We sell welding cells from a catalogue to small fabrication shops that want to automate short MIG seams.
The control cabinet and the welder are ours already; we need a six-axis welding robot arm to complete the set.

1. Volume: 500 a year.
2. Reach 1,450 mm from the swivel axis to the wrist's centre. Payload 6 kg, torch included, with its centre of mass up to 100 mm beyond the tool flange and 50 mm aside.
3. Speed: at least 120°/s on the three main axes, 150°/s on the next two and 400°/s on the last. Swivel at least ±140°.
4. Repeatability ±0.1 mm.
5. It stands on our pedestal, which has four M16 anchors on a 250 mm square. Customers place it with a shop crane: 220 kg at most, with welding gear and wire.
6. It carries its own wire, on EN ISO 544 spools from S200 to S300, up to 15 kg. Our stock feeder weighs 4 kg, has four M6 threads at 56 x 120 mm, and feeds 76 mm above its foot.
7. Our torch is air-cooled, 350 A at 40% duty. Its collision sensor has a 77 mm face, a 40 mm spigot, three M4 screws on a 64 mm circle and one 4 mm dowel. Its cable is 15 mm thick.
8. Nothing may hang round the wrist and catch in fixtures. Welding current must stay out of the arm's metal and bearings.
9. The cabinet drives six 220 V servo axes with 24 V brakes, through two size 10B plugs at the robot's foot.
10. IP54, among spatter and grinding dust, up to 45 °C.
11. The parts we make should cost no more than 1,500 dollars a robot. Bought drives have their own budget.
12. Our works builds machines in batches. Tooling may cost 60,000 dollars in all, and our boring heads stop short of 100 mm.

# The design

**1. What a seam asks of the arm**

The worst static case is full stretch. The payload alone then loads the shoulder with 6 × 9.81 × (0.590 + 0.690 + 0.236) = 89 N m. With the arm's own weight I estimate 447 N m at J2 and 136 N m at J3, both still to be tested. Reaching full speed in a quarter of a second takes J2 to about 1,000 N m.

**2. A one-sided arm that reaches 1,450**

J2 lies 170 forward of the swivel axis and 450 up. The lower arm is 590 long, and the wrist's centre lies 660 forward of J3 and 200 above it: 170 + 590 + √(660² + 200²) = 1,450.

A forked shoulder would hold the arm on both sides, but it needs a second bearing and two aligned seats. The cycloidal reducers already contain main bearings, so the arm hangs on one side and the motors stand out on the other.

At J2's peak torque, over a corner of the foot, an anchor sees 1,480 / 0.354 = 4.2 kN. The links' inertia, acting at the shoulder 450 above the foot, can add about half as much. That is still light work for an M16, which even in class 4.6 yields at 157 × 240 = 38 kN.

**3. The spool stays low, the feeder goes up**

A 15 kg spool on the elbow would add 15 × 9.81 × 0.59 = 87 N m. J2 would need 534 N m and is rated at 495. The spool therefore rides on the turret, on a 45 x 15 steel post. Its overhang bends the post with about 11 N m, or 11,400 / 1,350 = 8 MPa at a screw hole.

The feeder on the turret would save 4 kg above, but the stiff torch cable would then cross J2 and J3. Behind the elbow its outlet lies on the J4 axis, and the cable runs straight in.

**4. Iron below the elbow, aluminium beyond it**

By estimate, J2 has 48 N m to spare. Each kilogram costs 5.8 N m at the elbow and 12.6 N m at the wrist. Iron weighs 2.7 times as much as aluminium, so elbow housing, forearm and wrist body are A356. The base is grey iron. Turret and lower arm are ductile iron: their weight sits close in, and iron is more than twice as stiff.

**5. Six drives**

| Axis | Reduction | Needs, N m | Rated / peak, N m | Speed |
|---|---|---|---|---|
| J1 | 115:1 | about 660, accelerating | 440 / 1,225 | 145°/s |
| J2 | 129:1 | 447 | 495 / 1,480 | 133°/s |
| J3 | 121:1 | 136 | 167 / 412 | 145°/s |
| J4 | 78.6:1 | about 20 | 39 / 98 | 217°/s |
| J5 | 100:1 | about 17 | 22 / 43 | 172°/s |
| J6 | 12.2:1 | 2.9 | 7 / 20 | 500°/s |

J1 to J3 have cycloidal reducers, J4 and J5 strain wave units behind toothed belts. J1 and J2 each have a 1.5 kW motor, on a 100 and a 130 flange. Every motor has a brake and an absolute encoder; a cell in the base keeps the encoders' count.

**6. Cables through the middle**

A cable package outside the wrist is cheaper, but it catches in fixtures. So three axes are hollow.

- **J1:** eight leads climb a steel sleeve of 39 bore and fill 704 / 1,521 = 46% of it. They lie free for 0.6 m, so ±165° twists them 275° a metre, against a rating of 360°.
- **J4:** the torch cable has a 27 bore to itself, with 6 of room a side. The wrist's four leads wind in a separate ring gap of 8.5, away from the welding current.
- **J6:** the spindle has a 45 bore, lined with acetal to 40.

The welding lead is 50 mm²: 350 × √0.4 = 221 A, or 4.4 A/mm².

**7. A hollow last axis with little play**

A hollow strain wave unit would be simplest at J6. The one at J4, with its 50 bore, has a 114 flange, and the J6 housing is only 92 across. So J6 is geared: belt, mitre pair, then 14 teeth into 57 on the spindle.

An eccentric sleeve sets the last mesh and shims set the mitres. With 0.02 left in each, the flange has 0.02 / 28.5 + 0.02 / (12.5 × 4.07) = 0.0011 rad, or 4 arcmin.

**8. A live torch on an earthed arm**

A 7 mm phenolic disc separates torch and flange, and bushes insulate the screws. The feeder stands on 3 mm acetal, also with bushed screws. An earth stud in the base, the power leads and a bond across J2 earth the links as far as the forearm; the wrist and flange are earthed only through their gears and bearings.

**9. Stops and zeros**

J1 to J3 meet 10 mm rubber pads 3° past their ranges. Pins or keys enter both links of every joint at zero. At J1 to J3 a dowel in a radial slot clocks each reducer while its pilot centres it, so the two never fight.

**10. Bought parts**

Motors, reducers, mitre gears, bearings, seals, belts, connectors, spool hub, feeder and torch are bought. The J2, J3 and J4 reducers have short cases built to order.

**Making**

- Large links and covers: sand castings. They give hollow links and cast-in bosses. Dies for these sizes would overrun the tooling allowance, and weldments would need jigs and still the same machining.
- Reducer seats at J1 to J3 and the J2 motor's seat, 100 to 182 across: beyond the boring heads, so milled and gauged.
- Heavy stop dogs on the lower arm: chilled in the mould.
- Plates and brackets: laser-cut, bent where needed. Gaskets: cut on steel-rule dies.
- Shafts, sleeves and pulleys: turned. The J1 and J6 pinions and the spindle are also hobbed, hardened and ground.
- Spool guard: thermoformed clear sheet.

**Assembly and service**

1. Press the dowels that clock J1 to J5 in on the bench, so that no reducer bearing takes the force.
2. Build the turret with its J1 reducer, lower it onto the base and screw it from below.
3. Add the J1 motor, J2 drive, lower arm and elbow.
4. Fit the J4 unit, rear plate, drive tube and belt.
5. Fit the forearm; lay the wrist's leads before the J4 sleeve shuts them in.
6. Fit the wrist, set its gears, then fit belts and covers.
7. Add panel, battery, spool holder, feeder and torch, then master. The gears are greased on the way, each before its plug goes in.

Belts are reached under screwed covers, and the battery has its own lid. To change the J4 belt, the torch cable and the wrist's leads must first be unplugged, for they run through it.

**Check**

1. Volume: 500 a year suits patterns and batch machining.
2. Reach: met to the nearest millimetre, at 1,449.6. Payload: not shown. J2's estimated 447 N m is less than a tenth below its rated 495, so the parts must be weighed; if they bring it over, J2 needs a larger motor. The other static loads lie within the rated torques. Accelerating, J1 and J2 stay within their peaks; J3 to J6 are to be worked out.
3. Speed: met by rating, 133°/s or more, 172°/s or more, and 500°/s. Swivel: met, ±165°.
4. Repeatability: to be tested.
5. Anchors: met, on the 250 square. Mass: met, about 193 kg of 220, or 195 with a 15 kg spool; an M12 thread on the elbow takes an eye bolt.
6. Spools and feeder: met; the hub takes widths from 55 to 103, and the bracket is drilled 56 x 120.
7. Torch interface: met, with a 40 bore, three M4 on 64 and a dowel slot. Heating at full duty: to be tested.
8. Nothing round the wrist: the torch cable runs between the forearm's cheeks and through the wrist; how far it bows out at the ends of J5's travel is to be tested. Insulation: to be tested.
9. Cabinet plugs: met in size; the buyer must confirm the 42-pole inserts.
10. IP54 and 45 °C: to be tested.
11. Part cost: not shown until quotes are summed against 1,500 dollars, before release. Sand castings, laser-cut plates and parts turned from bar serve it.
12. Tooling: patterns, core boxes and fixtures are likewise still to be priced against 60,000; patterns instead of dies serve it. Boring limit: met by milling.

Trade-offs, and what stays open:

- The pads cushion only a slow overrun. The drives' limits must prevent a fast one, and the pads are renewed after it. Should those limits fail, the stops behind the pads must still halt the arm at full speed and rated load, as ISO 10218-1 asks. That is not yet shown, and no robot may be released until it is.
- The controller must bar the poses where elbow or feeder meets the J1 motor, and where the folded arm brings the torch to the base. Whether the buyer's cabinet can is still to be asked.
- J4 to J6 have no padded stops; the drives' limits alone keep their cables from overtwisting. Within them the torch cable can twist 390° in about a metre; unless the buyer confirms that it bears this, the ranges must shrink.
- J2 has under a tenth in hand, and that by estimate: open until the parts are weighed.
- The wire conduit needs free space behind the robot, to about 1.2 m from the swivel axis in the pose drawn; the buyer has yet to agree.
- Reducers built to order tie us to their supplier.

design.py (build123d, millimetres) builds the pieces and their assembly, and ends with product, the parts list, where each made piece names the folder of its shop programs. Its other words: bodies: what moves as one, the first standing still; joins: how the copies of a body hold; joints: a tree, each at 0 in the pose drawn; couples: gears, screws, belts and cables; cables: drawn only; order: each copy with the way it comes from, and how far; show: about six seconds of the product at work; stands: false if it is held, hung or bolted down; mounted: what a wall, door or bench holds; yearly: how many are made in a year; spec: the ratings, loads, sizes and flows of such a product; drives: what moves each axis; tools: tool points with their payload. Part 1 of 5:

FILE: design.py
"""Six-axis hollow-wrist arc welding robot, 6 kg at 1450 reach, with spool, wire feeder and torch."""

from functools import cache
from math import acos, asin, atan2, cos, degrees, hypot, pi, radians, sin, sqrt, tan
from typing import NamedTuple

from build123d import *


CUT, KEEP = Mode.SUBTRACT, Mode.INTERSECT


# ---------------------------------------------------------------- how sizes are written
# A face is a way that it looks ("+X") and a level along that axis; a spot on it is the other two coordinates.
# An outline is a run of circles (u, v, radius), anticlockwise, joined by tangents; a negative radius is hollow.
# A turned profile is a run of (diameter, height).

class Holes(NamedTuple):
    way: str
    level: float
    spots: list
    d: float
    depth: float
    kind: str = "clear"  # clear, tap or ream
    blind: bool = False
    head: tuple = ()  # counterbore: diameter, height above the level


class Bore(NamedTuple):
    way: str
    level: float
    spot: tuple
    steps: list  # diameter, depth, and FIT on a seat with a lead-in
    above: float = 4  # metal that may stand above the level


class Flat(NamedTuple):
    way: str
    level: float
    span: tuple  # u0, u1, v0, v1
    above: float = 4


class Slot(NamedTuple):
    way: str
    level: float
    ends: list
    d: float
    depth: float


class Servo(NamedTuple):
    side: float
    pilot: float
    circle: float
    screw: float
    hole: float
    flange: float
    shaft: float
    reach: float
    stack: float
    brake: float
    encoder: float
    cap: float


class Cycloid(NamedTuple):
    flange_d: float
    flange: float
    pilot_d: float
    pilot: float
    circle: float
    screw: float
    output_d: float
    output_circle: float
    output_screw: float
    output_count: int
    hub: float
    motor_back: float
    motor: Servo


class Pulley(NamedTuple):
    teeth: int
    bore: float
    keyed: bool


class Bush(NamedTuple):
    bore: float
    d: float
    long: float
    flange_d: float
    flange: float
    collar: tuple = ()  # round the screw's head: bore, height


def ring(circle, count, first=0, centre=(0, 0)):
    turns = [radians(first + 360 * k / count) for k in range(count)]
    return [(centre[0] + circle / 2 * cos(t), centre[1] + circle / 2 * sin(t)) for t in turns]


def grid(us, vs):
    return [(u, v) for u in us for v in vs]


def rounded(u0, u1, v0, v1, r):
    return [(u0 + r, v0 + r, r), (u1 - r, v0 + r, r), (u1 - r, v1 - r, r), (u0 + r, v1 - r, r)]


def swung(spots, angle, centre=(0, 0)):
    """Spots or circles, turned about their origin and moved to the centre."""
    c, s = cos(radians(angle)), sin(radians(angle))
    return [(centre[0] + u * c - v * s, centre[1] + u * s + v * c, *more) for u, v, *more in spots]


def dowel_slot(way, level, circle, angle, d, depth, centre=(0, 0)):
    """It points at the pilot or dowel that centres the piece, and is H7 across, so that its own dowel only clocks it."""
    return Slot(way, level, swung([(circle / 2 + side * DOWEL_FLOAT, 0) for side in (-1, 1)], angle, centre), d, depth)


def point(way, level, u=0, v=0):
    return Vector({"X": (level, u, v), "Y": (u, level, v), "Z": (u, v, level)}[way[-1]])


def seat(way, level, spot=(0, 0)):
    return Plane(point(way, level, *spot), x_dir=point(way, 0, 1, 0), z_dir=point(way, -1 if way[0] == "-" else 1))


# ---------------------------------------------------------------- general sizes
FIT = True
LEAD_IN = 0.5
PLAY = 0.04  # round a pilot, and in a bonded seat
PRESS = 0.02
H7 = 0.02  # mid-tolerance of a reducer's seat, and of the h7 spigot of a reducer or motor
TIGHT, SLIP = 0.01, 0.01  # a bearing is tight on its shaft (k5, m5) and slides into its housing (H6)
STOCK = 3  # on most cast faces that are machined
DRAFT = 1.2
GASKET, SQUEEZED = 1, 0.8
DRILL_POINT = 140
PITCH = {3: 0.5, 4: 0.7, 5: 0.8, 6: 1, 8: 1.25, 10: 1.5, 12: 1.75, 16: 1.5, 20: 1.5}  # M16 and M20 are gland threads, EN 60423
CLEAR = {3: 3.4, 4: 4.5, 5: 5.5, 6: 6.6, 8: 9, 10: 11}
CAP_HEAD = {3: (5.5, 2.5), 4: (7, 3), 5: (8.5, 4), 6: (10, 5), 8: (13, 6), 10: (16, 8), 12: (18, 10)}  # ISO 4762: head, key
KEYS = {10: (3, 1.2), 11: (4, 1.5), 12: (4, 1.5), 14: (5, 2), 19: (6, 2.5), 22: (6, 2.5)}  # DIN 6885 by shaft: width, height above the shaft
KEY_ROOM = 0.3
DOWELS = {4: (8, 4.5), 8: (20, 10.5)}  # ISO 2338 by diameter: length, and how far it is pressed in
DOWEL_FLOAT = 1  # a dowel's room each way along its slot
GAUGE = 5  # the key or pin that enters both links of a joint at its zero

# ---------------------------------------------------------------- axes
SHOULDER = (-170, 450)  # J2, as y and z
ARM = 590  # J2 to J3
OFFSET = 200  # J3 to J4
FOREARM = 660  # J3 to J5, along J4
LEAN = 36
DROP = 90
J4_AXIS = (0, OFFSET)
J1_RANGE, J2_RANGE, J3_RANGE = 165, (-150, 80), (-75, 125)
OVERRUN = 3  # from the end of a range to its padded stop

# ---------------------------------------------------------------- bought drives
J1_MOTOR = Servo(100, 95, 115, 8, 9, 10, 19, 45, 100, 35, 30, 76)  # 100 flange, 1.5 kW
J2_MOTOR = Servo(130, 110, 145, 8, 9, 12, 22, 50, 76, 30, 44, 88)  # 130 flange, 1.5 kW
J3_MOTOR = Servo(80, 70, 90, 6, 6.6, 8, 19, 35, 84, 32, 22, 70)  # 80 flange, 750 W
J4_MOTOR = Servo(60, 50, 70, 4, 5.5, 7, 14, 30, 70, 30, 22, 56)  # 60 flange, 400 W; it shifts in its holes to tension the belt
WRIST_MOTOR = Servo(60, 50, 70, 4, 4.5, 6, 11, 20, 50, 28, 20, 56)  # 60 flange, 200 W
MOTOR_PILOT = 3
J2_UNIT = Cycloid(189, 19, 160, 20, 174, 8, 134, 112, 10, 12, 35, 38, J2_MOTOR)  # RV-80N gearing in a short case, built to order
J3_UNIT = Cycloid(145, 16, 120, 18, 133, 6, 100, 80, 8, 8, 30, 36, J3_MOTOR)  # RV-20E gearing in a short case, built to order
CASE_SCREWS = 16
CASE_X, ARM_X, OUTPUT_X = -36, -72, -75  # at J2 and J3: case flange, face of the arm, output face
INPUT_END = 28
O_CORD, O_GAP = 3, 2.4

# ---------------------------------------------------------------- gears and belts
J1_MODULE, J1_TEETH, J1_ANGLE = 1.25, (22, 78), 60
J1_PINION = ring(J1_MODULE * sum(J1_TEETH), 1, J1_ANGLE)[0]
J6_MODULE, J6_TEETH, J6_SHIFT = 1, (14, 57), 0.3
COLUMN = (J6_MODULE * sum(J6_TEETH) / 2, 0)
J1_BACKLASH, J6_BACKLASH = 0.06, 0.01  # off each tooth; J6's meshes are set by an eccentric and by shims, to 4 arcmin at the flange
ECCENTRIC, SHIM = 0.2, 0.5
MITRE_MODULE, MITRE_TEETH, MITRE_BORE = 1.25, 20, 10
MITRE_FRONT, MITRE_BACK = 9.6, 19.5  # from the apex
BELT_PITCH, BELT_LINE, BELT_BACK, BELT_WIDE = 5, 0.57, 1.6, 9  # HTD 5M
GROOVE_ROOT, GROOVE_DEEP, TOOTH_TIP, TIP_ASIDE = 1.63, 2.16, 0.48, 2.14  # HTD 5M groove: radius, depth, tip radius and its centre from the middle
PULLEY_WIDE, PULLEY_RIM, PULLEY_BOSS, PULLEY_FLARE = 11.5, 1.5, 0.5, 0.4  # the two flanges of a drive leave a track of 10
MOTOR_PULLEY, J5_PULLEY, J6_PULLEY = Pulley(16, 11, True), Pulley(20, 11, True), Pulley(48, 12, True)
J4_MOTOR_PULLEY, J4_PULLEY = Pulley(28, 14, True), Pulley(44, 55, False)
SHAFT_FLAT = 0.5

# ---------------------------------------------------------------- base
BASE_D, BASE_TOP = 268, 138
BASE_BACK, BOX_HALF, BOX_TOP = 235, 104, 112
FOOT = [(116, -35, 5), (171, -21, 10), (188, 0, 14), (171, 21, 10), (116, 35, 5)]
FOOT_HIGH, GUSSET_HIGH, ANCHOR = 22, 46, 125
DECK_UNDER, CARRIER_Z = 68, 85
J1_CARRIER_D, J1_PILOT_D, J1_FLANGE_D, J1_FLANGE, J1_PILOT = 150, 182, 222, 22, 16  # the diameter of an RV-50C
J1_SLEEVE_D, J1_SLEEVE_BORE, J1_SLEEVE_FLANGE = 42, 39, 5
SLEEVE_CORD, SLEEVE_GROOVE = 2, (47.5, 1.6)  # the O-ring under the grease room
FLOOR_PLATE_D, FLOOR_RECESS = 238, 7
PANEL_Z = 58
BASE_SOLE = Flat("-Z", 0, (-152, 152, -152, 242))
BASE_RIM = Flat("+Z", BASE_TOP, (-135, 135, -135, 135))
BASE_REAR = Flat("+Y", BASE_BACK, (-106, 106, -4, 140), 7)
BASE_MARK = Flat("-Y", -138, (-20, 20, -4, FOOT_HIGH + 1))
BASE_UNDER = Bore("-Z", 0, (0, 0), [(FLOOR_PLATE_D + 2, FLOOR_RECESS), (146, DECK_UNDER), (SLEEVE_GROOVE[0], DECK_UNDER + SLEEVE_GROOVE[1])])
J1_SUMP = (48, 11)  # gathers the old grease round the sleeve
BASE_PILOT = Bore("+Z", CARRIER_Z + 3, (0, 0), [(176, 0), (J1_CARRIER_D + H7, 3, FIT), J1_SUMP, (J1_SLEEVE_D, 23, FIT)])
J1_DRAIN = Holes("+X", 128, [(-15, (DECK_UNDER + CARRIER_Z) / 2)], 12, 16, "tap", True, (18, 5))
J1_DRAIN_WAY = Holes("+X", J1_DRAIN.level, J1_DRAIN.spots, 10.3, 116, blind=True)
ANCHOR_HOLES = Holes("+Z", 20, grid((-ANCHOR, ANCHOR), (-ANCHOR, ANCHOR)), 18, 20, head=(31, 14))  # M16 anchors
CARRIER_CIRCLE, CARRIER_DOWEL_ANGLE = 120, 20
CARRIER_HOLES = Holes("-Z", DECK_UNDER, ring(CARRIER_CIRCLE, 9), CLEAR[10], CARRIER_Z - DECK_UNDER)
BASE_DOWEL = dowel_slot("+Z", CARRIER_Z, CARRIER_CIRCLE, CARRIER_DOWEL_ANGLE, 8, 10)
J1_SLEEVE_TAPS = Holes("-Z", DECK_UNDER, ring(58, 3, 30), 4, 9, "tap", True)
FLOOR_TAPS = Holes("-Z", FLOOR_RECESS, ring(225, 6), 5, 10, "tap", True)
PANEL_TAPS = Holes("+Y", BASE_BACK, grid((-91, 0, 91), (PANEL_Z - 44, PANEL_Z + 44)), 5, 10, "tap", True)
STOP_Y, STOP_SIZE, STOP_FOOT, STOP_PAD = 158.5, (92, 30, 55), 13, (24, 28, 10)
J1_DOG, J1_STOP = 8, 180 - J1_RANGE - OVERRUN  # half the dog's width; its angle from the block's middle when they meet
STOP_SEAT = Flat("+Z", BOX_TOP + 1, (-51, 51, STOP_Y - 18, STOP_Y + 18))
STOP_TAPS = Holes("+Z", STOP_SEAT.level, grid((-35, 35), (STOP_Y,)), 10, 20, "tap")
STOP_DOWELS = Holes("+Z", STOP_SEAT.level, grid((-9, 9), (STOP_Y,)), 8, 11, "ream", True)
BOX_FLOOR, BOX_ROOF, CELL_Y = 22, 94, 209
CELL_BOX, CELL_ROOM = rounded(-92, 92, CELL_Y - 23, CELL_Y + 23, 6), rounded(-75, 75, CELL_Y - 17, CELL_Y + 17, 4)
CELL_RIM = Flat("+Z", BASE_TOP - 5, (-94, 94, CELL_Y - 24, CELL_Y + 24))
LID_TAPS = Holes("+Z", CELL_RIM.level, grid((-83, 83), (CELL_Y - 13, CELL_Y + 13)), 4, 9, "tap", True)
BOARD_SPOTS = grid((-56, 56), (-10, 10))
BOARD_TAPS = Holes("+Z", 109, [(u, CELL_Y + v) for u, v in BOARD_SPOTS], 3, 6, "tap", True, (9, 3))
CELL_LEAD_WAY = Holes("+Z", 106, [(68, CELL_Y)], 8, 106 - BOX_ROOF)
EARTH_STUD = Holes("+Z", BOX_TOP - 1, [(-70, 172)], 5, BOX_TOP - 1 - BOX_ROOF, "tap", head=(14, 2))
GRIP_Y = 150
GRIP_HOLES = Holes("-Z", 7, grid((-72, 72), (GRIP_Y,)), CLEAR[5], BOX_FLOOR - 7, head=(10, 8))
J1_NOTCH_ANGLE = 130
BASE_NOTCH = Slot("+Z", BASE_TOP, swung([(137, 0), (129, 0)], J1_NOTCH_ANGLE), GAUGE, 7)

# ---------------------------------------------------------------- turret
TURRET_Z, TURRET_D, TURRET_TOP = 140, 252, 242
SHELF_X, SHELF_TOP, TURRET_BACK = -128, 288, 156
PEDESTAL_TOP, PEDESTAL_X = 325, 116
RING_D, RING_X, LUG_X = 203, 16, 139
GEAR_ROOF, TURRET_FLOOR = 189, 218
SHELF = [(153, 180, 8), (153, 282, 8), (-79, 282, 8), (-79, 244, 8), (-15, 180, 8)]
PEDESTAL = [(-37, -70, 8), (6, -158, 10), (109, 20, 10), (109, 46, 10), (78, 101, 8), (0, 91, 20), (-37, 102, 8)]
CHEEK = [(-170, 218, 6), (-45, 218, 6), (-62, 318, 6), (-100, 440, 20), (-228, 395, 6)]
HAUNCH = [(-40, 300), (-14, 350), (-14, 400), (-40, 400)]  # the pocket's wall leans in under the J2 case seat
CONDUIT_SPOT = (-94, -40)
TURRET_SOLE = Flat("-Z", TURRET_Z, (-135, 135, -155, 135))
TURRET_PAD = Flat("+Z", PEDESTAL_TOP, (-50, 122, -24, 114), 6)
TURRET_REAR = Flat("+Y", TURRET_BACK, (-130, 54, 168, 292), 6)
TURRET_SIDE = Flat("+X", PEDESTAL_X, (0, 66, 244, 332))
J1_CORD, J1_GROOVE = 2, (187.5, 1.6)  # the O-ring round the root of the case's pilot
J1_CASE_SEAT = Bore("-Z", TURRET_Z, (0, 0), [J1_GROOVE, (J1_PILOT_D + H7, J1_PILOT + O_GAP, FIT)])
CENTRE_SEAT = Bore("-Z", GEAR_ROOF, (0, 0), [(72, 0), (65 + SLIP, 8, FIT), (55, 17, FIT), (46, 31)])  # 6810 and lip seal
PINION_SEAT = Bore("-Z", GEAR_ROOF, J1_PINION, [(54, 0), (50, 8, FIT), (47 + SLIP, 26, FIT)], 32)  # lip seal, and the 6807, which the well's cast cone leads in from above
J1_MOTOR_SEAT = Bore("+Z", PEDESTAL_TOP, J1_PINION, [(J1_MOTOR.pilot, 5, FIT)])
J2_CASE_SEAT = Bore("-X", CASE_X, SHOULDER, [(206, 0), (J2_UNIT.pilot_d + H7, J2_UNIT.pilot + O_GAP, FIT)], 14)
J2_MOTOR_X = CASE_X + J2_UNIT.motor_back
J2_MOTOR_SEAT = Bore("+X", J2_MOTOR_X, SHOULDER, [(180, 0), (J2_MOTOR.pilot, 4, FIT), (50, 12, FIT), (42, 20)], 15)
CONDUIT_SEAT = Bore("+Z", SHELF_TOP - 2, CONDUIT_SPOT, [(60, 0), (35, 14)])
J1_CASE_TAPS = Holes("-Z", TURRET_Z, ring(202, 8, 22.5), 10, 21, "tap", True)
J1_MOTOR_TAPS = Holes("+Z", PEDESTAL_TOP, ring(J1_MOTOR.circle, 4, 45, J1_PINION), 8, 17, "tap", True)
J2_CASE_TAPS = Holes("-X", CASE_X, ring(J2_UNIT.circle, CASE_SCREWS, 0, SHOULDER), 8, 18, "tap", True)
J2_MOTOR_TAPS = Holes("+X", J2_MOTOR_X, ring(J2_MOTOR.circle, 4, 45, SHOULDER), 8, 10, "tap", True)
CONDUIT_TAPS = Holes("+Z", CONDUIT_SEAT.level, ring(48, 4, 45, CONDUIT_SPOT), 4, 12, "tap")
TURRET_GLANDS = Holes("+Z", PEDESTAL_TOP, grid((-10, 69), (-18,)), 20, 14, "tap", head=(28, 7))
HATCH = (-118, 40, 206, 286)
HATCH_TAPS = Holes("+Y", TURRET_BACK, grid((-110, -39, 32), (213, 279)), 4, 8, "tap", True)
POST_LEAN, SPOOL = 16, (88, 482)
POST_HOLES = (198, 228)  # down the post from the spool's axis
POST_TAPS = Holes("+X", PEDESTAL_X, [(SPOOL[0] - s * sin(radians(POST_LEAN)), SPOOL[1] - s * cos(radians(POST_LEAN))) for s in POST_HOLES], 8, 17, "tap", True)
LUG_TAPS = [Holes(way, level, grid((-12, 12), (159,)), 6, 10, "tap", True) for way, level in (("+X", LUG_X), ("-X", -LUG_X))]
LIFTING_EYE = Holes("-X", SHELF_X, [(52, 298)], 14, 13)
DOG_X, LUG_END = -44, -70  # how far the arm's dogs and the stops of J2 and J3 reach past each other
J2_DOG_R, J2_DOG_ANGLE, J2_DOG_D = 119, 83, 32
J2_DOG = swung([(J2_DOG_R, 0)], J2_DOG_ANGLE)[0]
J2_STOPS = [(J2_DOG_ANGLE - end + side * OVERRUN, side, x) for end, side, x in zip(J2_RANGE, (1, -1), (LUG_END, -60))]  # the dog's angle at each lug, and the lug's end
J2_LUG_FACE = J2_DOG_D / 2 + STOP_PAD[2]
J2_ZERO_HOLE = Holes("+X", -24, swung([J2_DOG], 0, SHOULDER), GAUGE, 12, "ream")
J2_GAUGE_TAPS = Holes("+X", -24, swung(grid((-9, 9), (0,)), 0, J2_ZERO_HOLE.spots[0]), 4, 12, "tap")
TURRET_NOTCH = Slot("-Z", TURRET_Z, swung([(135, 0), (127, 0)], J1_NOTCH_ANGLE), GAUGE, 7)
SPARE_TAP = Holes("+X", 99, [(-8, 290)], 8, 10, "tap", True, (14, 12))
TURRET_BOND = Holes("+Z", SHELF_TOP, [(-80, 2)], 5, 12, "tap", head=(12, 3))
TURRET_CLAMP_TAP = Holes("-X", SHELF_X, [(-68, 276)], 5, 8, "tap", True)
TURRET_GREASE = [Holes("+X", 121, [(0, 180)], 10, 40, "tap", head=(16, 6)), Holes("+X", J2_MOTOR_X, [(SHOULDER[0], SHOULDER[1] - 71)], 8, 16, "tap")]

# ---------------------------------------------------------------- lower arm: J2 at the origin, J3 up its z
ARM_SIDE = [(0, 0, 88), (2060, 345, -2000), (0, ARM, 70), (-1452, 345, -1400)]
ARM_INNER, ARM_CREASE, ARM_OUTER, ARM_BEVEL = -73, -114, -142, 26
ARM_WALL, HUB_X, MOUTH_X = 9, -95, -101
ARM_WINDOWS = [rounded(-50, 50, 45, 75, 6), rounded(-36, 36, ARM - 75, ARM - 20, 14)]  # the outer wall ends blunt at both mouths
ARM_ISLAND = 24  # stays as cast round each grease hole
ARM_SEATS = [Bore("+X", ARM_X, (0, z), [(d, 0), (unit.output_d + H7, ARM_X - OUTPUT_X, FIT)]) for z, d, unit in ((0, 170, J2_UNIT), (ARM, 134, J3_UNIT))]
ARM_HOLES = [Holes("-X", HUB_X + u.output_screw, ring(u.output_circle, u.output_count, 0, (0, z)), CLEAR[u.output_screw], 20 - u.output_screw, head=(d, u.output_screw + 1))
             for z, d, u in ((0, 18, J2_UNIT), (ARM, 15, J3_UNIT))]
ARM_GREASE = Holes("-X", HUB_X, [(0, 0), (0, ARM)], 10, ARM_INNER - HUB_X, "tap")
ARM_CLAMP_TAPS = Holes("-X", ARM_OUTER, grid((14,), (130, 290, 460)), 5, ARM_WALL, "tap")
J3_DOG_R, J3_DOG_ANGLE, J3_DOG_HALF = 102, 253, 10
J3_ZERO = (-79.5, -4)  # from J3
ARM_ZERO_HOLES = [Holes("+X", DOG_X, [J2_DOG], GAUGE, 10, "ream", True), Holes("+X", -59, swung([J3_ZERO], 0, (0, ARM)), GAUGE, 22, "ream")]
ARM_DOWELS = [dowel_slot("+X", OUTPUT_X, u.output_circle, -180 / u.output_count, 8, 10, (0, z)) for z, u in ((0, J2_UNIT), (ARM, J3_UNIT))]
ARM_BOND = Holes("-X", HUB_X + 1, [(24, -8)], 5, 11.5, "tap", True, (12, 2))

# ---------------------------------------------------------------- elbow: J3 at the origin
BARREL_D, BARREL_FRONT, ELBOW_BACK = 140, -218, -42
ELBOW_SIDES, NECK_X, ELBOW_RING = (-58, 62), 26, 78.5
NECK = [(0, 0, ELBOW_RING), (-30, 88, -8), (-50, 170, 12), (-152, 170, 12), (-130, 72, 34)]
J4_SEAT_Y, J4_FLANGE, J4_OUTPUT_D, J4_OUTPUT = -202, 8, 80, 20  # size 32 large-bore strain wave unit
J4_FLANGE_D, J4_PILOT_D, J4_CIRCLE, J4_HUB, J4_WAVE_BORE = 114, 96, 105, 54, 50
PORT = (-98, 148)
ELBOW_FRONT = Flat("-Y", BARREL_FRONT, (-72, 72, OFFSET - 72, OFFSET + 72))
ELBOW_REAR = Flat("+Y", ELBOW_BACK, (-66, 68, 83, 284), 7)
ELBOW_GATE = Flat("+Y", ELBOW_RING - 2, (-40, 30, -24, 22), 24)
ELBOW_PADS = [Flat(way, level, (PORT[0] - 42, PORT[0] + 42, PORT[1] - 34, PORT[1] + 34)) for way, level in (("-X", ELBOW_SIDES[0] - 1), ("+X", ELBOW_SIDES[1] + 13))]
J3_CASE_SEAT = Bore("-X", CASE_X, (0, 0), [(152, 0), (J3_UNIT.pilot_d + H7, J3_UNIT.pilot + O_GAP, FIT)])
J3_MOTOR_X = CASE_X + J3_UNIT.motor_back
J3_MOTOR_SEAT = Bore("+X", J3_MOTOR_X, (0, 0), [(116, 0), (J3_MOTOR.pilot, 4, FIT), (45, 12, FIT), (38, 20)], 28)
J4_CASE_SEAT = Bore("-Y", J4_SEAT_Y, J4_AXIS, [(J4_FLANGE_D + 4, 0), (J4_PILOT_D, 20, FIT)], 17)
J3_CASE_TAPS = Holes("-X", CASE_X, ring(J3_UNIT.circle, CASE_SCREWS), 6, 16, "tap", True)
J3_MOTOR_TAPS = Holes("+X", J3_MOTOR_X, ring(J3_MOTOR.circle, 4, 45), 6, 10, "tap", True)
J3_DRAIN = Holes("+X", J3_MOTOR_X, [(0, -48)], 8, 16, "tap")
J4_CASE_TAPS = Holes("-Y", J4_SEAT_Y, ring(J4_CIRCLE, 8, 22.5, J4_AXIS), 4, 10, "tap", True)
PORT_SCREWS = grid((-32, 32), (-24, 24))
PORT_TAPS = [Holes(pad.way, pad.level, [(PORT[0] + u, PORT[1] + v) for u, v in PORT_SCREWS], 4, 8, "tap", True) for pad in ELBOW_PADS]
REAR_TAPS = Holes("+Y", ELBOW_BACK, [*grid((-50, 50), (162, 205)), (-36, 255), (26, 260)], 5, 12, "tap", True)
BRACKET_TAPS = Holes("+Y", ELBOW_BACK, grid((-20, 12), (95,)), 8, 17, "tap", True)
NECK_GLAND = Holes("+X", NECK_X, [(-100, 40)], 16, 13, "tap")
TOP_GLAND = Holes("+Z", 297, [(18, -121)], 16, 32, "tap", head=(24, 2))
HOIST_TAP = Holes("+Z", 297, [(-14, -121)], 12, 22, "tap", True, (30, 2))  # for an eye bolt DIN 580, above the centre of gravity of the folded arm
STOP_POST_D = 22
J3_POST_TURN = OVERRUN + degrees(asin((J3_DOG_HALF + STOP_PAD[2] + STOP_POST_D / 2) / J3_DOG_R))
J3_POSTS = [swung([(J3_DOG_R, 0)], J3_DOG_ANGLE + end + side * J3_POST_TURN)[0] for end, side in zip(J3_RANGE, (-1, 1))]
J3_POST_TAPS = [Holes("-X", CASE_X, [spot], 8, 19, "tap", blind, (25, 3)) for spot, blind in zip(J3_POSTS, (False, True))]
J3_ZERO_HOLE = Holes("-X", CASE_X + 1, [J3_ZERO], GAUGE, 10, "ream", True)
J4_NOTCH = (-BARREL_D / 2, 3)  # level, depth
ELBOW_NOTCH = Slot("-X", J4_NOTCH[0], grid((BARREL_FRONT - 7, BARREL_FRONT + 4), (OFFSET,)), GAUGE, J4_NOTCH[1])
REAR_DOWEL_SPAN, REAR_DOWEL_MIDDLE = 100, (0, 183)
REAR_DOWELS = Holes("+Y", ELBOW_BACK, ring(REAR_DOWEL_SPAN, 2, 180, REAR_DOWEL_MIDDLE), 4, 5, "ream", True)
REAR_PLATE, J4_MOTOR_SPOT = 12, (97, 222)
REAR_FACE = ELBOW_BACK + REAR_PLATE
REAR_OUTLINE = [(-50, 132, 8), (54, 132, 8), (74, 166, -12), (*J4_MOTOR_SPOT, 43), (0, 218, 58)]
REAR_BEARING_SEAT = Bore("+Y", REAR_FACE, J4_AXIS, [(68 + SLIP, 7, FIT), (64, REAR_PLATE + 1)], 0)  # 6711
REAR_MOTOR_SEAT = Bore("+Y", REAR_FACE, J4_MOTOR_SPOT, [(J4_MOTOR.pilot + 2, REAR_PLATE + 1)], 0)  # room to tension the belt
REAR_HOLES = Holes("+Y", ELBOW_BACK + 6, REAR_TAPS.spots, CLEAR[5], 6, head=(10, 6))
J4_MOTOR_TAPS = Holes("+Y", REAR_FACE, ring(J4_MOTOR.circle, 4, 45, J4_MOTOR_SPOT), 4, REAR_PLATE, "tap")
KEEPER_D = 82
KEEPER_TAPS = Holes("+Y", REAR_FACE, ring(74, 3, 60, J4_AXIS), 3, REAR_PLATE, "tap")
REAR_SOCKETS = Holes("+Y", REAR_FACE, grid((-33, -11, 11, 33), (137,)), 16, REAR_PLATE, "tap")
BELT_COVER = [(*J4_AXIS, 52), (*J4_MOTOR_SPOT, 41)]
BELT_COVER_Y, J4_PULLEY_Y = -4, -25
BELT_COVER_TAPS = Holes("+Y", REAR_FACE, [*ring(93, 4, 107, J4_AXIS)[:3], *ring(71, 4, -83, J4_MOTOR_SPOT)[:3]], 4, REAR_PLATE, "tap")
BELT_COVER_HOLES = Holes("+Y", REAR_FACE + 12, BELT_COVER_TAPS.spots, CLEAR[4], 12, head=(7.5, 14))
BELT_COVER_DOWELS = Holes("-Y", REAR_FACE + SQUEEZED, [ring(93, 1, turn, J4_AXIS)[0] for turn in (85, 242)], 4, 4, "ream", True)
PLATE_DOWELS = Holes("+Y", REAR_FACE, REAR_DOWELS.spots[:1] + BELT_COVER_DOWELS.spots, 4, REAR_PLATE, "ream")
PLATE_SLOT = dowel_slot("+Y", REAR_HOLES.level, REAR_DOWEL_SPAN, 0, 4, REAR_HOLES.depth + 0.5, REAR_DOWEL_MIDDLE)
PLATE_SLOT_WELL = Bore("+Y", REAR_FACE, REAR_DOWELS.spots[1], [(8, REAR_FACE - PLATE_SLOT.level)], 0)  # room for the cutter's shank
MOUTH_Y, MOUTH_D = 2, 78  # the bell mouth's flange
SLEEVE_BEARING_SEAT = Bore("+Y", MOUTH_Y, J4_AXIS, [(MOUTH_D + 4, 0), (62 + SLIP, 6, FIT), (59, 11)], 2)  # 6710
MOUTH_TAPS = Holes("+Y", MOUTH_Y, ring(70, 4, 0, J4_AXIS), 3, 10, "tap")
J4_SLEEVE_D, J4_BORE, J4_SLEEVE_LONG, J4_SLEEVE_SOCKET = 29, 27, 243, 13  # the torch cable has this bore to itself
HARNESS_SLEEVE_D, HARNESS_SLEEVE_BORE, HARNESS_SLEEVE_LONG, HARNESS_SLEEVE_SOCKET = 48, 46, 231, 7  # the wrist's leads wind between the two sleeves
LEAD_WAY, LEAD_SPOTS = 8, ring((J4_SLEEVE_D + HARNESS_SLEEVE_BORE) / 2, 4, 45)  # at each end of the gap, every lead has a notch that opens into the bore
LEAD_WAYS = [[(*end, LEAD_WAY / 2) for end in ends] for ends in zip(ring(J4_BORE - 3, 4, 45), LEAD_SPOTS)]
TUBE_D, TUBE_LONG, TUBE_SOCKET, TUBE_JOURNAL, DOG = 58, 164.5, 17, 23.5, 6
TUBE_FLOAT = 1  # end room of the wave generator's hub and key, so that the 6711 alone locates the tube

# ---------------------------------------------------------------- forearm: the wrist's centre at the origin
FLANGE_FRONT, FLANGE_BACK = 421, FOREARM + BARREL_FRONT - 1
FORK, WEB, SKIRT, RIM_X, COVER_X = 50, 55, 59, 61, 82
THICK_CHEEK, HUMP_FRONT, ARCH_Z, RIM = -34, 199, 35, 10
FOREARM_SIDE = [(0, 0, 63), (86, -94, -60), (235, -312, -300), (345, -136, -120), (428, -28, 6), (430, 58, 6), (408, 80, 16), (360, 100, 21), (215, 100, 21), (45, 127, -62)]
COVER_SIDE = [(0, 0, 61), (84, -92, -61), (255, -20, -42), (402, 38, 14), (404, 78, 14), (360, 100, 19), (215, 100, 19), (45, 127, -64)]
COVER_SPOTS = [*ring(111, 4, 90)[:3], (135, -7), (260, 27.5), (411.5, 58), (345, 113.5), (220, 113.5), (125, 82)]
STRIPES = [((y + 105, -6), (y, 16)) for y in (245, 280, 315)]
J5_MOTOR_SPOT, J6_MOTOR_SPOT = (254.5, 74), (323, 74)  # belts of 620 and 825
MOTOR_PLATE, PLATE_RELIEF, PLATE_SLOTS = 4, 1.5, grid((-42, 42), (-19, 19))
PULLEY_X = 63.5
J5_SEAT_X, J5_FLANGE, J5_OUTPUT_D, J5_OUTPUT_X = -46, 6, 44, -30  # size 17 hat-type strain wave unit
FOREARM_REAR = Flat("+Y", FLANGE_BACK, (-72, 72, -72, 72), 5)
FOREARM_RIMS = [Flat(way, level, (-64, 420, -64, 122)) for way, level in (("-X", -RIM_X), ("+X", RIM_X))]
FOREARM_PILOT = Bore("+Y", FLANGE_BACK, (0, 0), [(J4_OUTPUT_D, 3, FIT), (HARNESS_SLEEVE_D + PLAY, 3 + HARNESS_SLEEVE_SOCKET, FIT),
                                                 (J4_SLEEVE_D + PLAY, 3 + J4_SLEEVE_SOCKET, FIT), (J4_BORE, 21)])  # each sleeve is bonded, against a shoulder
FLANGE_SEAT = FLANGE_FRONT + 1.5
FLANGE_WAYS_Y, FLANGE_WAYS_EDGE = FLANGE_BACK - FOREARM_PILOT.steps[1][1], 0.8  # where the leads' notches begin, and their chamfer
FLANGE_FACING = Slot("-Z", -BARREL_D / 2, grid((-38.5, 38.5), (FLANGE_SEAT - 10,)), 20, BARREL_D / 2 + ARCH_Z - 1)  # under the washers of the J4 screws
FLANGE_DOWEL = Holes("+Y", FLANGE_BACK - 3, ring(64, 1, 90), 4, 5, "ream", True)
FLANGE_NOTCH = Slot("-X", J4_NOTCH[0], grid((FLANGE_BACK + 8, FLANGE_BACK - 4), (0,)), GAUGE, J4_NOTCH[1])
CHEEK_NOTCH = Slot("-Y", -63, grid((-47, -42), (0,)), GAUGE, 4)
J5_CASE_SEAT = Bore("-X", J5_SEAT_X, (0, 0), [(82, 0), (62, 14, FIT)], 16)
J5_BEARING_SEAT = Bore("+X", RIM_X, (0, 0), [(65 + SLIP, 7, FIT), (60, 12)])  # 6810
FLANGE_HOLES = Holes("+Y", FLANGE_BACK - 3, ring(64, 6), CLEAR[5], FLANGE_BACK - 3 - FLANGE_FRONT)
J5_CASE_TAPS = Holes("-X", J5_SEAT_X, ring(72, 8, 22.5), 3, 7, "tap", True)
COVER_TAPS = [Holes(rim.way, rim.level, COVER_SPOTS, 4, 12.5, "tap", True) for rim in FOREARM_RIMS]
COVER_HOLES = Holes("+X", RIM_X + 8, COVER_SPOTS, CLEAR[4], 8, head=(7.5, 14))
PLATE_TAPS = [Holes(way, level, [(y + u, z + v) for u, v in PLATE_SLOTS], 4, 8, "tap", head=(14, 3)) for way, level, (y, z) in (("-X", -WEB, J5_MOTOR_SPOT), ("+X", WEB, J6_MOTOR_SPOT))]
FOREARM_GLANDS = Holes("-Z", ARCH_Z, [(23, J5_MOTOR_SPOT[0] - 35), (-23, J6_MOTOR_SPOT[0] + 35)], 16, 6, "tap")

# ---------------------------------------------------------------- wrist and tool: the wrist's centre at the origin
HOUSING_D, HOUSING_TOP, HOUSING_END = 92, -69, -120
EAR_GAP, NEAR_EAR, FAR_EAR, EAR_D = 19, -32, 49, 85
J5_SEAL, J5_LIP = (76, 96, 3), 0.5
J5_SEAL_SEAT = (J5_SEAL[1] - 0.2, FORK - 2, FAR_EAR + J5_SEAL[2])  # diameter, from, to
SPINDLE_FACE = HOUSING_END + SQUEEZED  # the bearings stand proud, so that the retainer clamps them
J6_BORE, TOOL_D, TOOL_Z, TOOL_CIRCLE = 45, 72, -136, 54
TOOL_PILOT, TOOL_RECESS = 47, 5
WRIST_END = Flat("-Z", SPINDLE_FACE, (-48, 52, -48, 48), 5)
EAR_FACES = [Flat("-X", NEAR_EAR, (-44, 44, HOUSING_TOP + 2, 44)), Flat("+X", FAR_EAR, (-44, 44, -44, 44))]
GEAR_ROOM, EAR_CAP, EAR_BOSS = 34, (32, 15.5, 21.5), 14  # the cap's diameter, from, to; the face of its boss
EAR_PILOTS = [Bore("-X", NEAR_EAR, (0, 0), [(J5_OUTPUT_D, 2, FIT)], 0),
              Bore("+X", FAR_EAR, (0, 0), [(GEAR_ROOM, FAR_EAR - EAR_CAP[2], FIT), (EAR_CAP[0], FAR_EAR - EAR_CAP[1], FIT), (30, 37)], 0)]
SPINDLE_SEAT = Bore("-Z", SPINDLE_FACE, (0, 0), [(78, 20 + SHIM - SQUEEZED, FIT), (72, 28 - SQUEEZED), (62, 46 - SQUEEZED), (46, 60)])  # two 7812, their shim and their nut
COLUMN_D, COLUMN_FOOT, COLUMN_TOP = 22, -71, 39
COLUMN_SEAT = Bore("+Z", COLUMN_TOP, (COLUMN[0], ECCENTRIC), [(24, 0), (COLUMN_D, COLUMN_TOP - COLUMN_FOOT - 0.5, FIT), (COLUMN_D - 0.5, COLUMN_TOP - COLUMN_FOOT), (18, 127)], 6)  # cap, sleeve, pinion
MITRE_ROOM, J5_SCREW_SEAT = (28, -15, -7), (32, -21, -17)  # diameter, from, to
EAR_DOWEL = Holes("-X", J5_OUTPUT_X, ring(35, 1, 22.5), 4, 5, "ream", True)  # its dowel is pressed right home, to pass the forearm's cheek
J5_NOTCH = Slot("-X", -HOUSING_D / 2, grid((0,), (HOUSING_TOP + 3, HOUSING_TOP - 6)), GAUGE, 3)  # it faces the cheek's at J5's zero
J6_NOTCH = Slot("-Z", SPINDLE_FACE, grid((0,), (-HOUSING_D / 2 - 3, 0.5 - HOUSING_D / 2)), 3, 7)
TOOL_NOTCH = Slot("-Z", TOOL_Z, grid((0,), (TOOL_D / 2 + 3, TOOL_D / 2 - 0.5)), J6_NOTCH.d, 7.2)
J5_OUTPUT_HOLES = Holes("-X", J5_OUTPUT_X, ring(24, 8), CLEAR[4], 9)
TRUNNION_SPOTS = [*ring(41, 2, 30), *ring(41, 2, -30)]
TRUNNION_TAPS = Holes("+X", FAR_EAR, TRUNNION_SPOTS, 3, 8, "tap", True)
RETAINER_TAPS = Holes("-Z", SPINDLE_FACE, ring(85, 6), 3, 8, "tap", True)
SPACER_TAP = Holes("+Y", ECCENTRIC + COLUMN_D / 2 + 6, [(COLUMN[0], -33)], 4, 7, "tap", head=(6, 20))  # locks the eccentric sleeve
TOOL_TAPS = Holes("-Z", TOOL_Z, ring(TOOL_CIRCLE, 6), 4, 10, "tap", True)
TOOL_DOWEL = Holes("-Z", TOOL_Z, ring(TOOL_CIRCLE, 1, 30), 4, 5, "ream", True)
ADAPTER_DOWEL = Holes("+Z", 0, ring(TOOL_CIRCLE, 1, 150), 4, 5, "ream", True)  # a dowel of its own, so that none bridges the disc
DISC, ADAPTER, SENSOR = 7, 40, 31
TOOL_BUSH, FEEDER_BUSH = Bush(4.1, 5.5, 30, 10.6, 3.5, (8.2, 7)), Bush(6.2, 8, 5, 14, 2)  # keep the welding current out of the arm
SENSOR_CIRCLE, SENSOR_DOWEL_ANGLE = 64, 30
SENSOR_SPOTS = ring(SENSOR_CIRCLE, 3, 90)
SENSOR_GRIP = 27
SENSOR_DOWEL = Holes("+Z", 0, ring(SENSOR_CIRCLE, 1, SENSOR_DOWEL_ANGLE), 4, 5, "ream", True)
SENSOR_SLOT = dowel_slot("-Z", -ADAPTER, SENSOR_CIRCLE, SENSOR_DOWEL_ANGLE, 4, 4)
NECK_D, NECK_STRAIGHT, NECK_RADIUS, NECK_BEND = 15, 25, 110, 24

# ---------------------------------------------------------------- spool holder and feeder
SPOOL_D, SPOOL_WIDE, SPOOL_BORE = 270, 100, 52  # D270
HUB_D, HUB_TAKES = 50, (55, 103)  # EN ISO 544: bores from 50.5, widths from S200 to S300
GUARD_D, GUARD_DEEP, GUARD_WALL = 352, 120, 2
POST, POST_ENDS = (45, 15), (25, -240)
CONDUIT_ARM, CONDUIT_ARM_LEAN, INLET_ASIDE = 175, 49, -90  # the inlet lies on a tangent of the half-used coil
AXLE_FOOT, AXLE_PIN = (48, 8), (6, 26)
POST_PIN = [(0, -17)]  # one spring pin clocks post, arm and axle
ARM_PIN = swung(POST_PIN, -POST_LEAN - CONDUIT_ARM_LEAN)
BRACKET, BRACKET_TOP, BRACKET_END, BRACKET_SIDES = 6, 121, 340, (-44, 72)

BRACKET_BEND, ARM_BEND = 10, 8  # inner radii in S355
FEEDER_SPOTS = grid((-10, 46), (205, 325))
WIRE_X = J4_AXIS[0]  # the torch cable runs straight into the J4 sleeve


# ---------------------------------------------------------------- sketches and features

def corners(circles, inset=0):
    """The arcs of an outline, each as start, middle, end and radius."""
    circles = [(u, v, r - inset) for u, v, r in circles]
    normals = [atan2(b[1] - a[1], b[0] - a[0]) - acos((a[2] - b[2]) / hypot(b[0] - a[0], b[1] - a[1])) for a, b in zip(circles, circles[1:] + circles[:1])]
    arcs = []
    for (u, v, r), come, go in zip(circles, normals[-1:] + normals[:-1], normals):
        turn = (go - come) % (2 * pi) - (2 * pi if r < 0 else 0)
        arcs.append((*[(u + r * cos(come + turn * f), v + r * sin(come + turn * f)) for f in (0, 0.5, 1)], r))
    return arcs


def outline(way, level, circles, inset=0):
    arcs = [[point(way, level, *p) for p in arc[:3]] for arc in corners(circles, inset)]
    edges = [edge for arc, after in zip(arcs, arcs[1:] + arcs[:1]) for edge in (Edge.make_three_point_arc(*arc), Edge.make_line(arc[2], after[0]))]
    return Face(Wire(edges))


def prism(way, circles, start, end, inset=0, mode=Mode.ADD):
    extrude(outline(way, start, circles, inset), end - start, dir=point(way, 1), mode=mode)


def wedge(way, points, start, end, mode=Mode.ADD):
    extrude(Face(Wire.make_polygon([point(way, start, *p) for p in points])), end - start, dir=point(way, 1), mode=mode)


def tapered(way, circles, levels, edges=(0, 0), mode=Mode.ADD):
    """A loft through an outline at each (level, inset), with a radius on its first and last edge."""
    with BuildPart() as body:
        loft([outline(way, level, circles, inset) for level, inset in levels], ruled=True)
        for (level, _), radius in zip((levels[0], levels[-1]), edges):
            if radius:
                fillet(body.edges().filter_by_position(getattr(Axis, way), level - 0.01, level + 0.01), radius)
    add(body.part, mode=mode)


def drafted(way, circles, start, end, edges=(0, 0), mode=Mode.ADD):
    """A cast body with draft both ways from level 0, or from its start if it lies on one side."""
    parting = 0 if start * end < 0 else start
    tapered(way, circles, [(level, abs(level - parting) * tan(radians(DRAFT))) for level in dict.fromkeys((start, parting, end))], edges, mode)


def turned(profile, on=Plane.XY, mode=Mode.ADD):
    """A body of revolution about the plane's normal; a third number rounds that corner."""
    with BuildSketch(Plane(on.origin, x_dir=on.x_dir, z_dir=-on.y_dir)) as section:
        Polygon(*[(p[0] / 2, p[1]) for p in profile], align=None)
        for d, z, radius in (p for p in profile if len(p) == 3):
            fillet(section.vertices().sort_by_distance((d / 2, z, 0))[0], radius)
    revolve(section.sketch, Axis(on.origin, on.z_dir), mode=mode)


def barrel(d, start, end, on=Plane.XY, bore=0, mode=Mode.ADD):
    turned([(bore, start), (d, start), (d, end), (bore, end)], on, mode)


def blend(body, radius):
    """Rounds the seam that the last feature made."""
    fillet(body.edges(Select.NEW), radius)


def drill_depth(holes):
    """How deep the drill's full diameter goes in a blind hole."""
    return holes.depth + {"tap": 2 * PITCH.get(holes.d, 0), "ream": 1, "clear": 0}[holes.kind]


def drill_size(holes):
    return round(holes.d - {"tap": PITCH.get(holes.d, 0), "ream": 0.2, "clear": 0}[holes.kind] + 0.01, 1)


def machine(*features):
    """Cuts flats, slots, stepped bores and hole patterns from the part in hand."""
    for f in features:
        if isinstance(f, Flat):
            u0, u1, v0, v1 = f.span
            wedge(f.way, [(u0, v0), (u1, v0), (u1, v1), (u0, v1)], f.level, f.level + (f.above if f.way[0] == "+" else -f.above), CUT)
        elif isinstance(f, Slot):
            prism(f.way[1], [(*end, f.d / 2) for end in f.ends], f.level, f.level + (-f.depth if f.way[0] == "+" else f.depth), mode=CUT)
        elif isinstance(f, Bore):
            profile, top = [(0, f.above + 0.1)], f.above + 0.1
            for d, depth, *fit in f.steps:
                mouth = min(top, 0)
                profile += [(d + 2 * LEAD_IN, top), (d + 2 * LEAD_IN, mouth), (d, mouth - LEAD_IN)] if fit else [(d, top)]
                profile.append((d, top := -depth))
            turned([*dict.fromkeys(profile), (0, top)], seat(f.way, f.level, f.spot), CUT)
        else:
            mouth = [(0, f.head[1]), (f.head[0], f.head[1]), (f.head[0], 0), (f.d, 0)] if f.head else [(0, 0.3), (f.d, 0.3)]
            core, deep = drill_size(f), drill_depth(f)
            end = [(f.d, -f.depth), (core, -f.depth), (core, -deep), (0, -deep - core / 2 / tan(radians(DRILL_POINT / 2)))] if f.blind else [(f.d, -f.depth - 0.3), (0, -f.depth - 0.3)]
            with BuildPart(mode=Mode.PRIVATE) as hole:
                turned(list(dict.fromkeys(mouth + end)))
            add([seat(f.way, f.level, spot).location * hole.part for spot in f.spots], mode=CUT)


def flank(module, teeth, backlash, shift=0):
    """An involute flank from the root to just past the tip, as radius and angle from the tooth's middle."""
    pitch, angle = module * teeth / 2, radians(20)
    base, root, tip = pitch * cos(angle), pitch + module * (shift - 1.25), pitch + module * (shift + 1.1)
    half = (module * (pi / 2 + 2 * shift * tan(angle)) - backlash) / (2 * pitch) + tan(angle) - angle
    radii = [root + (tip - root) * k / 5 for k in range(6)]
    return [(r, half - tan(a := acos(min(base / r, 1))) + a) for r in radii]


def gear(module, teeth, backlash, shift):
    """The face of a spur gear, with a tooth on +x."""
    side = flank(module, teeth, backlash, shift)
    at = lambda r, a: Vector(r * cos(a), r * sin(a))
    edges = []
    for middle in (2 * pi * k / teeth for k in range(teeth)):
        up, down = [at(r, middle - a) for r, a in side], [at(r, middle + a) for r, a in side[::-1]]
        gap = [down[-1], at(side[0][0], middle + pi / teeth), at(side[0][0], middle + 2 * pi / teeth - side[0][1])]
        edges += [Edge.make_spline(up), Edge.make_three_point_arc(up[-1], at(side[-1][0], middle), down[0]), Edge.make_spline(down), Edge.make_three_point_arc(*gap)]
    return Face(Wire(edges))


def plate(circles, thickness, holes=(), window=None):
    """A flat piece on z = 0; holes are pairs of a diameter and its spots."""
    with BuildPart() as flat:
        with BuildSketch():
            add(outline("Z", 0, circles)) if len(circles) > 1 else Circle(circles[0][2])
            if window:
                add(window, mode=CUT)
            for d, spots in holes:
                with Locations(*spots):
                    Circle(d / 2, mode=CUT)
        extrude(amount=thickness)
    return flat.part


# ---------------------------------------------------------------- castings: a skin, the rooms that cores leave in it, and the cuts

@cache
def base_skin():
    with BuildPart() as foot:
        tapered("Z", FOOT, [(-STOCK, 0), (GUSSET_HIGH, 1.5)])
        wedge("Y", [(126, GUSSET_HIGH + 1), (176, FOOT_HIGH), (210, FOOT_HIGH), (210, GUSSET_HIGH + 1)], -45, 45, CUT)
        tapered("Z", [(112, -27, 5), (185, -15, 5), (185, 15, 5), (112, 27, 5)], [(FOOT_HIGH, 0), (GUSSET_HIGH + 1, -1.5)], mode=CUT)
    with BuildPart() as skin:
        turned([(0, -STOCK), (BASE_D, -STOCK), (BASE_D - 7, BASE_TOP + STOCK), (0, BASE_TOP + STOCK)])
        tapered("Z", rounded(-BOX_HALF, BOX_HALF, 40, BASE_BACK + 5, 9), [(-STOCK, 0), (BOX_TOP, 2.4)], (0, 4))
        blend(skin, 6)
        tapered("Z", CELL_BOX, [(BOX_TOP - 6, 0), (CELL_RIM.level + STOCK, 1)])
        blend(skin, 3)
        tapered("Z", CELL_ROOM, [(CELL_LEAD_WAY.level, 1), (BASE_TOP, 0)], mode=CUT)
        for spot in BOARD_TAPS.spots:
            turned([(0, -4), (8, -4), (7, 2), (0, 2)], seat("+Z", BOARD_TAPS.level, spot))
        tapered("Z", rounded(*STOP_SEAT.span, 6), [(BOX_TOP - 1, 2), (STOP_SEAT.level + STOCK, 3)])
        tapered("Z", rounded(-14, 14, -139, -120, 3), [(-STOCK, 0), (FOOT_HIGH, 0.6)])  # datum for setting the base down
        with PolarLocations(0, 4, 45):
            add(foot.part)
        turned([(0, CARRIER_Z + 6), (168, CARRIER_Z + 6), (170, CARRIER_Z - 3, 3), (229, CARRIER_Z - 3, 5), (233, BASE_TOP + 4), (0, BASE_TOP + 4)], mode=CUT)  # the reducer's well
        tapered("Z", [(x, J1_DRAIN.spots[0][0], 10) for x in (80, 116)], [(CARRIER_Z - 4, 0), (CARRIER_Z + 2, 1)])  # rib over the drain
    return skin.part


@cache
def base_rooms():  # cable room, tunnel and connector box
    with BuildPart() as rooms:
        prism("Y", rounded(-91, 91, BOX_FLOOR, BOX_ROOF, 8), 136, BASE_BACK - 16)
        fillet(rooms.edges().filter_by(Plane.XZ), 5)
        prism("Y", rounded(-82, 82, PANEL_Z - 35, PANEL_Z + 35, 6), 200, BASE_BACK + 12)
        prism("Y", rounded(-48, 48, 16, 50, 8), 60, 170)
        prism("Y", rounded(-86, 86, 24, 62, 8), 45, 150)
        turned([(0, -STOCK - 5), (210, -STOCK - 5), (208, DECK_UNDER - STOCK, 8), (0, DECK_UNDER - STOCK)])
    return rooms.part


def make_base():
    with BuildPart() as base:
        add(base_skin())
        add(base_rooms(), mode=CUT)
        machine(BASE_SOLE, BASE_RIM, BASE_REAR, BASE_MARK, BASE_UNDER, BASE_PILOT, STOP_SEAT, CELL_RIM, BASE_NOTCH)
        machine(ANCHOR_HOLES, CARRIER_HOLES, BASE_DOWEL, J1_SLEEVE_TAPS, FLOOR_TAPS, PANEL_TAPS, STOP_TAPS, STOP_DOWELS)
        machine(LID_TAPS, BOARD_TAPS, CELL_LEAD_WAY, EARTH_STUD, GRIP_HOLES, J1_DRAIN, J1_DRAIN_WAY)
    return base.part


def shoulder_ring(grow=0, mode=Mode.ADD):
    d = RING_D + grow
    turned([(0, CASE_X - STOCK), (d - 1.6, CASE_X - STOCK), (d, 0), (d - 0.7, RING_X, 3), (0, RING_X)], seat("+X", 0, SHOULDER), mode)


@cache
def turret_skin():
    low = TURRET_Z - STOCK
    with BuildPart() as cheek:
        drafted("X", CHEEK, -58, RING_X - 1, (0, 3))
        wedge("Y", [(-57, 205), (-37, 400), (-37, 470), (-60, 470), (-60, 205)], -240, -30, CUT)
    with BuildPart() as pedestal:
        prism("Z", PEDESTAL, 205, 335)
        drafted("X", [(-180, 219, 6), (120, 219, 6), (120, PEDESTAL_TOP - 1, 6), (-50, PEDESTAL_TOP - 1, 6), (-62, PEDESTAL_TOP + 4, -6), (-180, PEDESTAL_TOP - 8, 6)], -60, 125, mode=KEEP)
    with BuildPart() as skin:
        turned([(0, low), (TURRET_D + 4, low), (TURRET_D + 4, 149), (TURRET_D + 14, 153), (TURRET_D + 14, 162), (TURRET_D, 168), (TURRET_D, TURRET_TOP - 3, 14), (0, TURRET_TOP + 12)])
        drafted("X", SHELF, SHELF_X, 50, (4, 4))
        blend(skin, 6)
        add(pedestal.part)
        add(cheek.part)
        shoulder_ring()
        drafted("X", [(-188, 535, 4), (-118, 525, 4), (-142, 574, 6), (-168, 574, 6)], -24, -36)  # J2 mastering lug
        tapered("X", [(-188, 535, 4), (-118, 525, 4), (-142, 556, 6), (-168, 556, 6)], [(-25, 0.6), (-6, 0.2)], (0, 3))
        drafted("X", rounded(-24, 24, 145, 174, 6), -LUG_X, LUG_X, (2, 2))  # pads for range limiters
        drafted("X", [(-168, 143, 3), (-110, 143, 3), (-110, 216, 3), (-140, 216, 3), (-168, 168, 3)], -J1_DOG, J1_DOG, (2, 2))  # J1 stop dog; it reaches out over the whole pad
        for angle, side, end in J2_STOPS:
            drafted("X", swung(rounded(J2_DOG_R - 15, J2_DOG_R + 15, *sorted((side * J2_LUG_FACE, side * (J2_LUG_FACE + 24))), 2), angle, SHOULDER), CASE_X + 2, end)
        drafted("X", [(-95, 360, 3), (-70, 360, 3), (-38, 398, 3), (-38, 423, 3), (-95, 423, 3)], CASE_X + 1, 4)  # carries the rear lug
        drafted("X", [(8, 280, 3), (104, 280, 3), (84, 304, 10), (24, 304, 10)], SHELF_X + 12, SHELF_X)  # lifting eye
        turned([(0, J2_MOTOR_X + STOCK), (172, J2_MOTOR_X + STOCK), (174, RING_X + 1), (0, RING_X + 1)], seat("+X", 0, SHOULDER), CUT)
        turned([(0, -19), (152, -19), (154, STOCK + 1), (0, STOCK + 1)], seat("-X", CASE_X, SHOULDER), CUT)
    return skin.part


@cache
def turret_rooms():  # gear room, cable room and pinion well
    deck = GEAR_ROOF + 11
    with BuildPart() as hollow:
        turned([(0, deck), (TURRET_D - 24, deck, 5), (TURRET_D - 24, TURRET_TOP - 14, 8), (0, TURRET_TOP)])
        tapered("Z", [(-24, -66, 10), (2, -118, 8), (16, -118, 8), (72, -22, 10), (72, -10, 10), (-24, -10, 10)], [(deck + 8, 0), (PEDESTAL_TOP - 30, 0)], (0, 5))
        turned([(TURRET_D - 24, deck), (300, deck), (300, 231), (TURRET_D - 24, 231)], mode=CUT)
        tapered("Z", rounded(0, 38, 10, 136, 10), [(deck + 4, 0), (SHELF_TOP - 14, 0)], (5, 5))
        barrel(76, deck - 1, TURRET_FLOOR, mode=CUT)
    with BuildPart() as rooms:
        prism("Z", [(-106, -64, 10), (-72, -64, 10), (-52, -50, -8), (16, -32, 10), (16, 130, 10), (-106, 130, 10)], TURRET_FLOOR, SHELF_TOP - 12)
        fillet(rooms.edges().filter_by(Plane.XY), 5)
        wedge("X", [(-80, 252), (-80, 210), (-38, 210)], -120, -50, CUT)
        tapered("Z", rounded(-23, 82, -37, -4, 11), [(250, 0), (PEDESTAL_TOP - 14, 1)], (0, 5))
        prism("Y", rounded(-102, 22, 222, 270, 6), 120, TURRET_BACK + 12)
        add(hollow.part)
        barrel(78, deck - 1, PEDESTAL_TOP, seat("+Z", 0, J1_PINION), mode=CUT)
        turned([(0, 130), (174, 130), (174, 155), (166, 155), (166, GEAR_ROOF - 2, 5), (40, GEAR_ROOF - 2), (40, 225), (0, 225)])
        turned([(0, 180), (41, 180), (41, 207), (56, 222), (56, 300), (68, 318), (88, 318), (88, 336), (0, 336)], seat("+Z", 0, J1_PINION))
    return rooms.part


@cache
def turret_pocket():
    with BuildPart() as haunch:
        drafted("X", CHEEK, -58, RING_X - 1)
        wedge("Y", HAUNCH, -280, -100, KEEP)
    with BuildPart() as pocket:
        drafted("X", [(-235, 228, 6), (-140, 228, 6), (-150, 385, 6), (-250, 385, 6)], -50, 7, (0, 3))
        wedge("Y", [(-49, 205), (-29, 400), (-60, 400), (-60, 205)], -280, -100, CUT)
        add(haunch.part, mode=CUT)
        shoulder_ring(2, CUT)
    return pocket.part


def make_turret():
    with BuildPart() as turret:
        add(turret_skin())
        add([turret_rooms(), turret_pocket()], mode=CUT)
        machine(TURRET_SOLE, TURRET_PAD, TURRET_REAR, TURRET_SIDE, TURRET_NOTCH)
        machine(J1_CASE_SEAT, CENTRE_SEAT, PINION_SEAT, J1_MOTOR_SEAT, J2_CASE_SEAT, J2_MOTOR_SEAT, CONDUIT_SEAT)
        machine(J1_CASE_TAPS, J1_MOTOR_TAPS, J2_CASE_TAPS, J2_MOTOR_TAPS, CONDUIT_TAPS, TURRET_GLANDS, HATCH_TAPS, POST_TAPS)
        machine(*LUG_TAPS, LIFTING_EYE, J2_ZERO_HOLE, J2_GAUGE_TAPS, SPARE_TAP, TURRET_BOND, TURRET_CLAMP_TAP, *TURRET_GREASE)
    return turret.part


@cache
def lower_arm_skin():
    with BuildPart() as skin:
        tapered("X", ARM_SIDE, [(ARM_INNER, 0), (ARM_CREASE, 1.2), (ARM_OUTER, ARM_BEVEL)], (0, 12))
        fillet(skin.edges().filter_by_position(Axis.X, ARM_CREASE - 0.01, ARM_CREASE + 0.01), 12)
        wedge("Y", [(MOUTH_X, -100), (MOUTH_X, 24), (ARM_OUTER - 1, 82), (ARM_OUTER - 1, -100)], -100, 100, CUT)  # the harness enters here
        wedge("Y", [(MOUTH_X, ARM + 80), (MOUTH_X, ARM + 20), (ARM_OUTER - 1, ARM - 85), (ARM_OUTER - 1, ARM + 80)], -100, 100, CUT)  # and leaves here
        for pad in ARM_SEATS:
            d = pad.steps[0][0]
            turned([(38, -2), (d - 4, -2), (d - 6, STOCK), (40, STOCK)], seat("+X", ARM_X, pad.spot))
        turned([(0, ARM_INNER - 1), (J2_DOG_D + 2, ARM_INNER - 1), (J2_DOG_D, DOG_X, 1), (0, DOG_X)], seat("+X", 0, J2_DOG))  # J2 stop dog
        drafted("X", swung(rounded(J3_DOG_R - 16, J3_DOG_R + 38, -J3_DOG_HALF, J3_DOG_HALF, 2), J3_DOG_ANGLE, (0, ARM)), ARM_INNER - 1, DOG_X)  # J3 stop dog
        tapered("X", rounded(-85, -74, ARM - 14, ARM + 6, 3), [(ARM_INNER, 0), (ARM_ZERO_HOLES[1].level, 0.6)])  # J3 mastering lug
        tapered("X", rounded(-85.5, -64, ARM - 14.5, ARM + 6.5, 3), [(ARM_INNER, 0), (ARM_INNER - 8, 0.4)])
    return skin.part


@cache
def lower_arm_rooms():
    with BuildPart() as rooms:
        tapered("X", ARM_SIDE, [(ARM_INNER - ARM_WALL, ARM_WALL), (ARM_CREASE + 4, ARM_WALL + 1), (ARM_OUTER + ARM_WALL, ARM_BEVEL + 4)], (7, 6))
        for window in ARM_WINDOWS:
            tapered("X", window, [(ARM_OUTER + 22, 0), (ARM_OUTER, 1)])
        for z, d in ((0, 176), (ARM, 140)):
            turned([(0, 0), (d + 30, 0), (d - 10, ARM_X - HUB_X), (0, ARM_X - HUB_X)], seat("-X", ARM_X, (0, z)), CUT)
    return rooms.part


def make_lower_arm():
    with BuildPart() as arm:
        add(lower_arm_skin())
        add(lower_arm_rooms(), mode=CUT)
        machine(*ARM_SEATS)
        for hub in ARM_SEATS:
            barrel(ARM_ISLAND, OUTPUT_X - 1, ARM_INNER, seat("+X", 0, hub.spot))
        machine(*ARM_HOLES, ARM_GREASE, ARM_CLAMP_TAPS, *ARM_ZERO_HOLES, *ARM_DOWELS, ARM_BOND)
    return arm.part
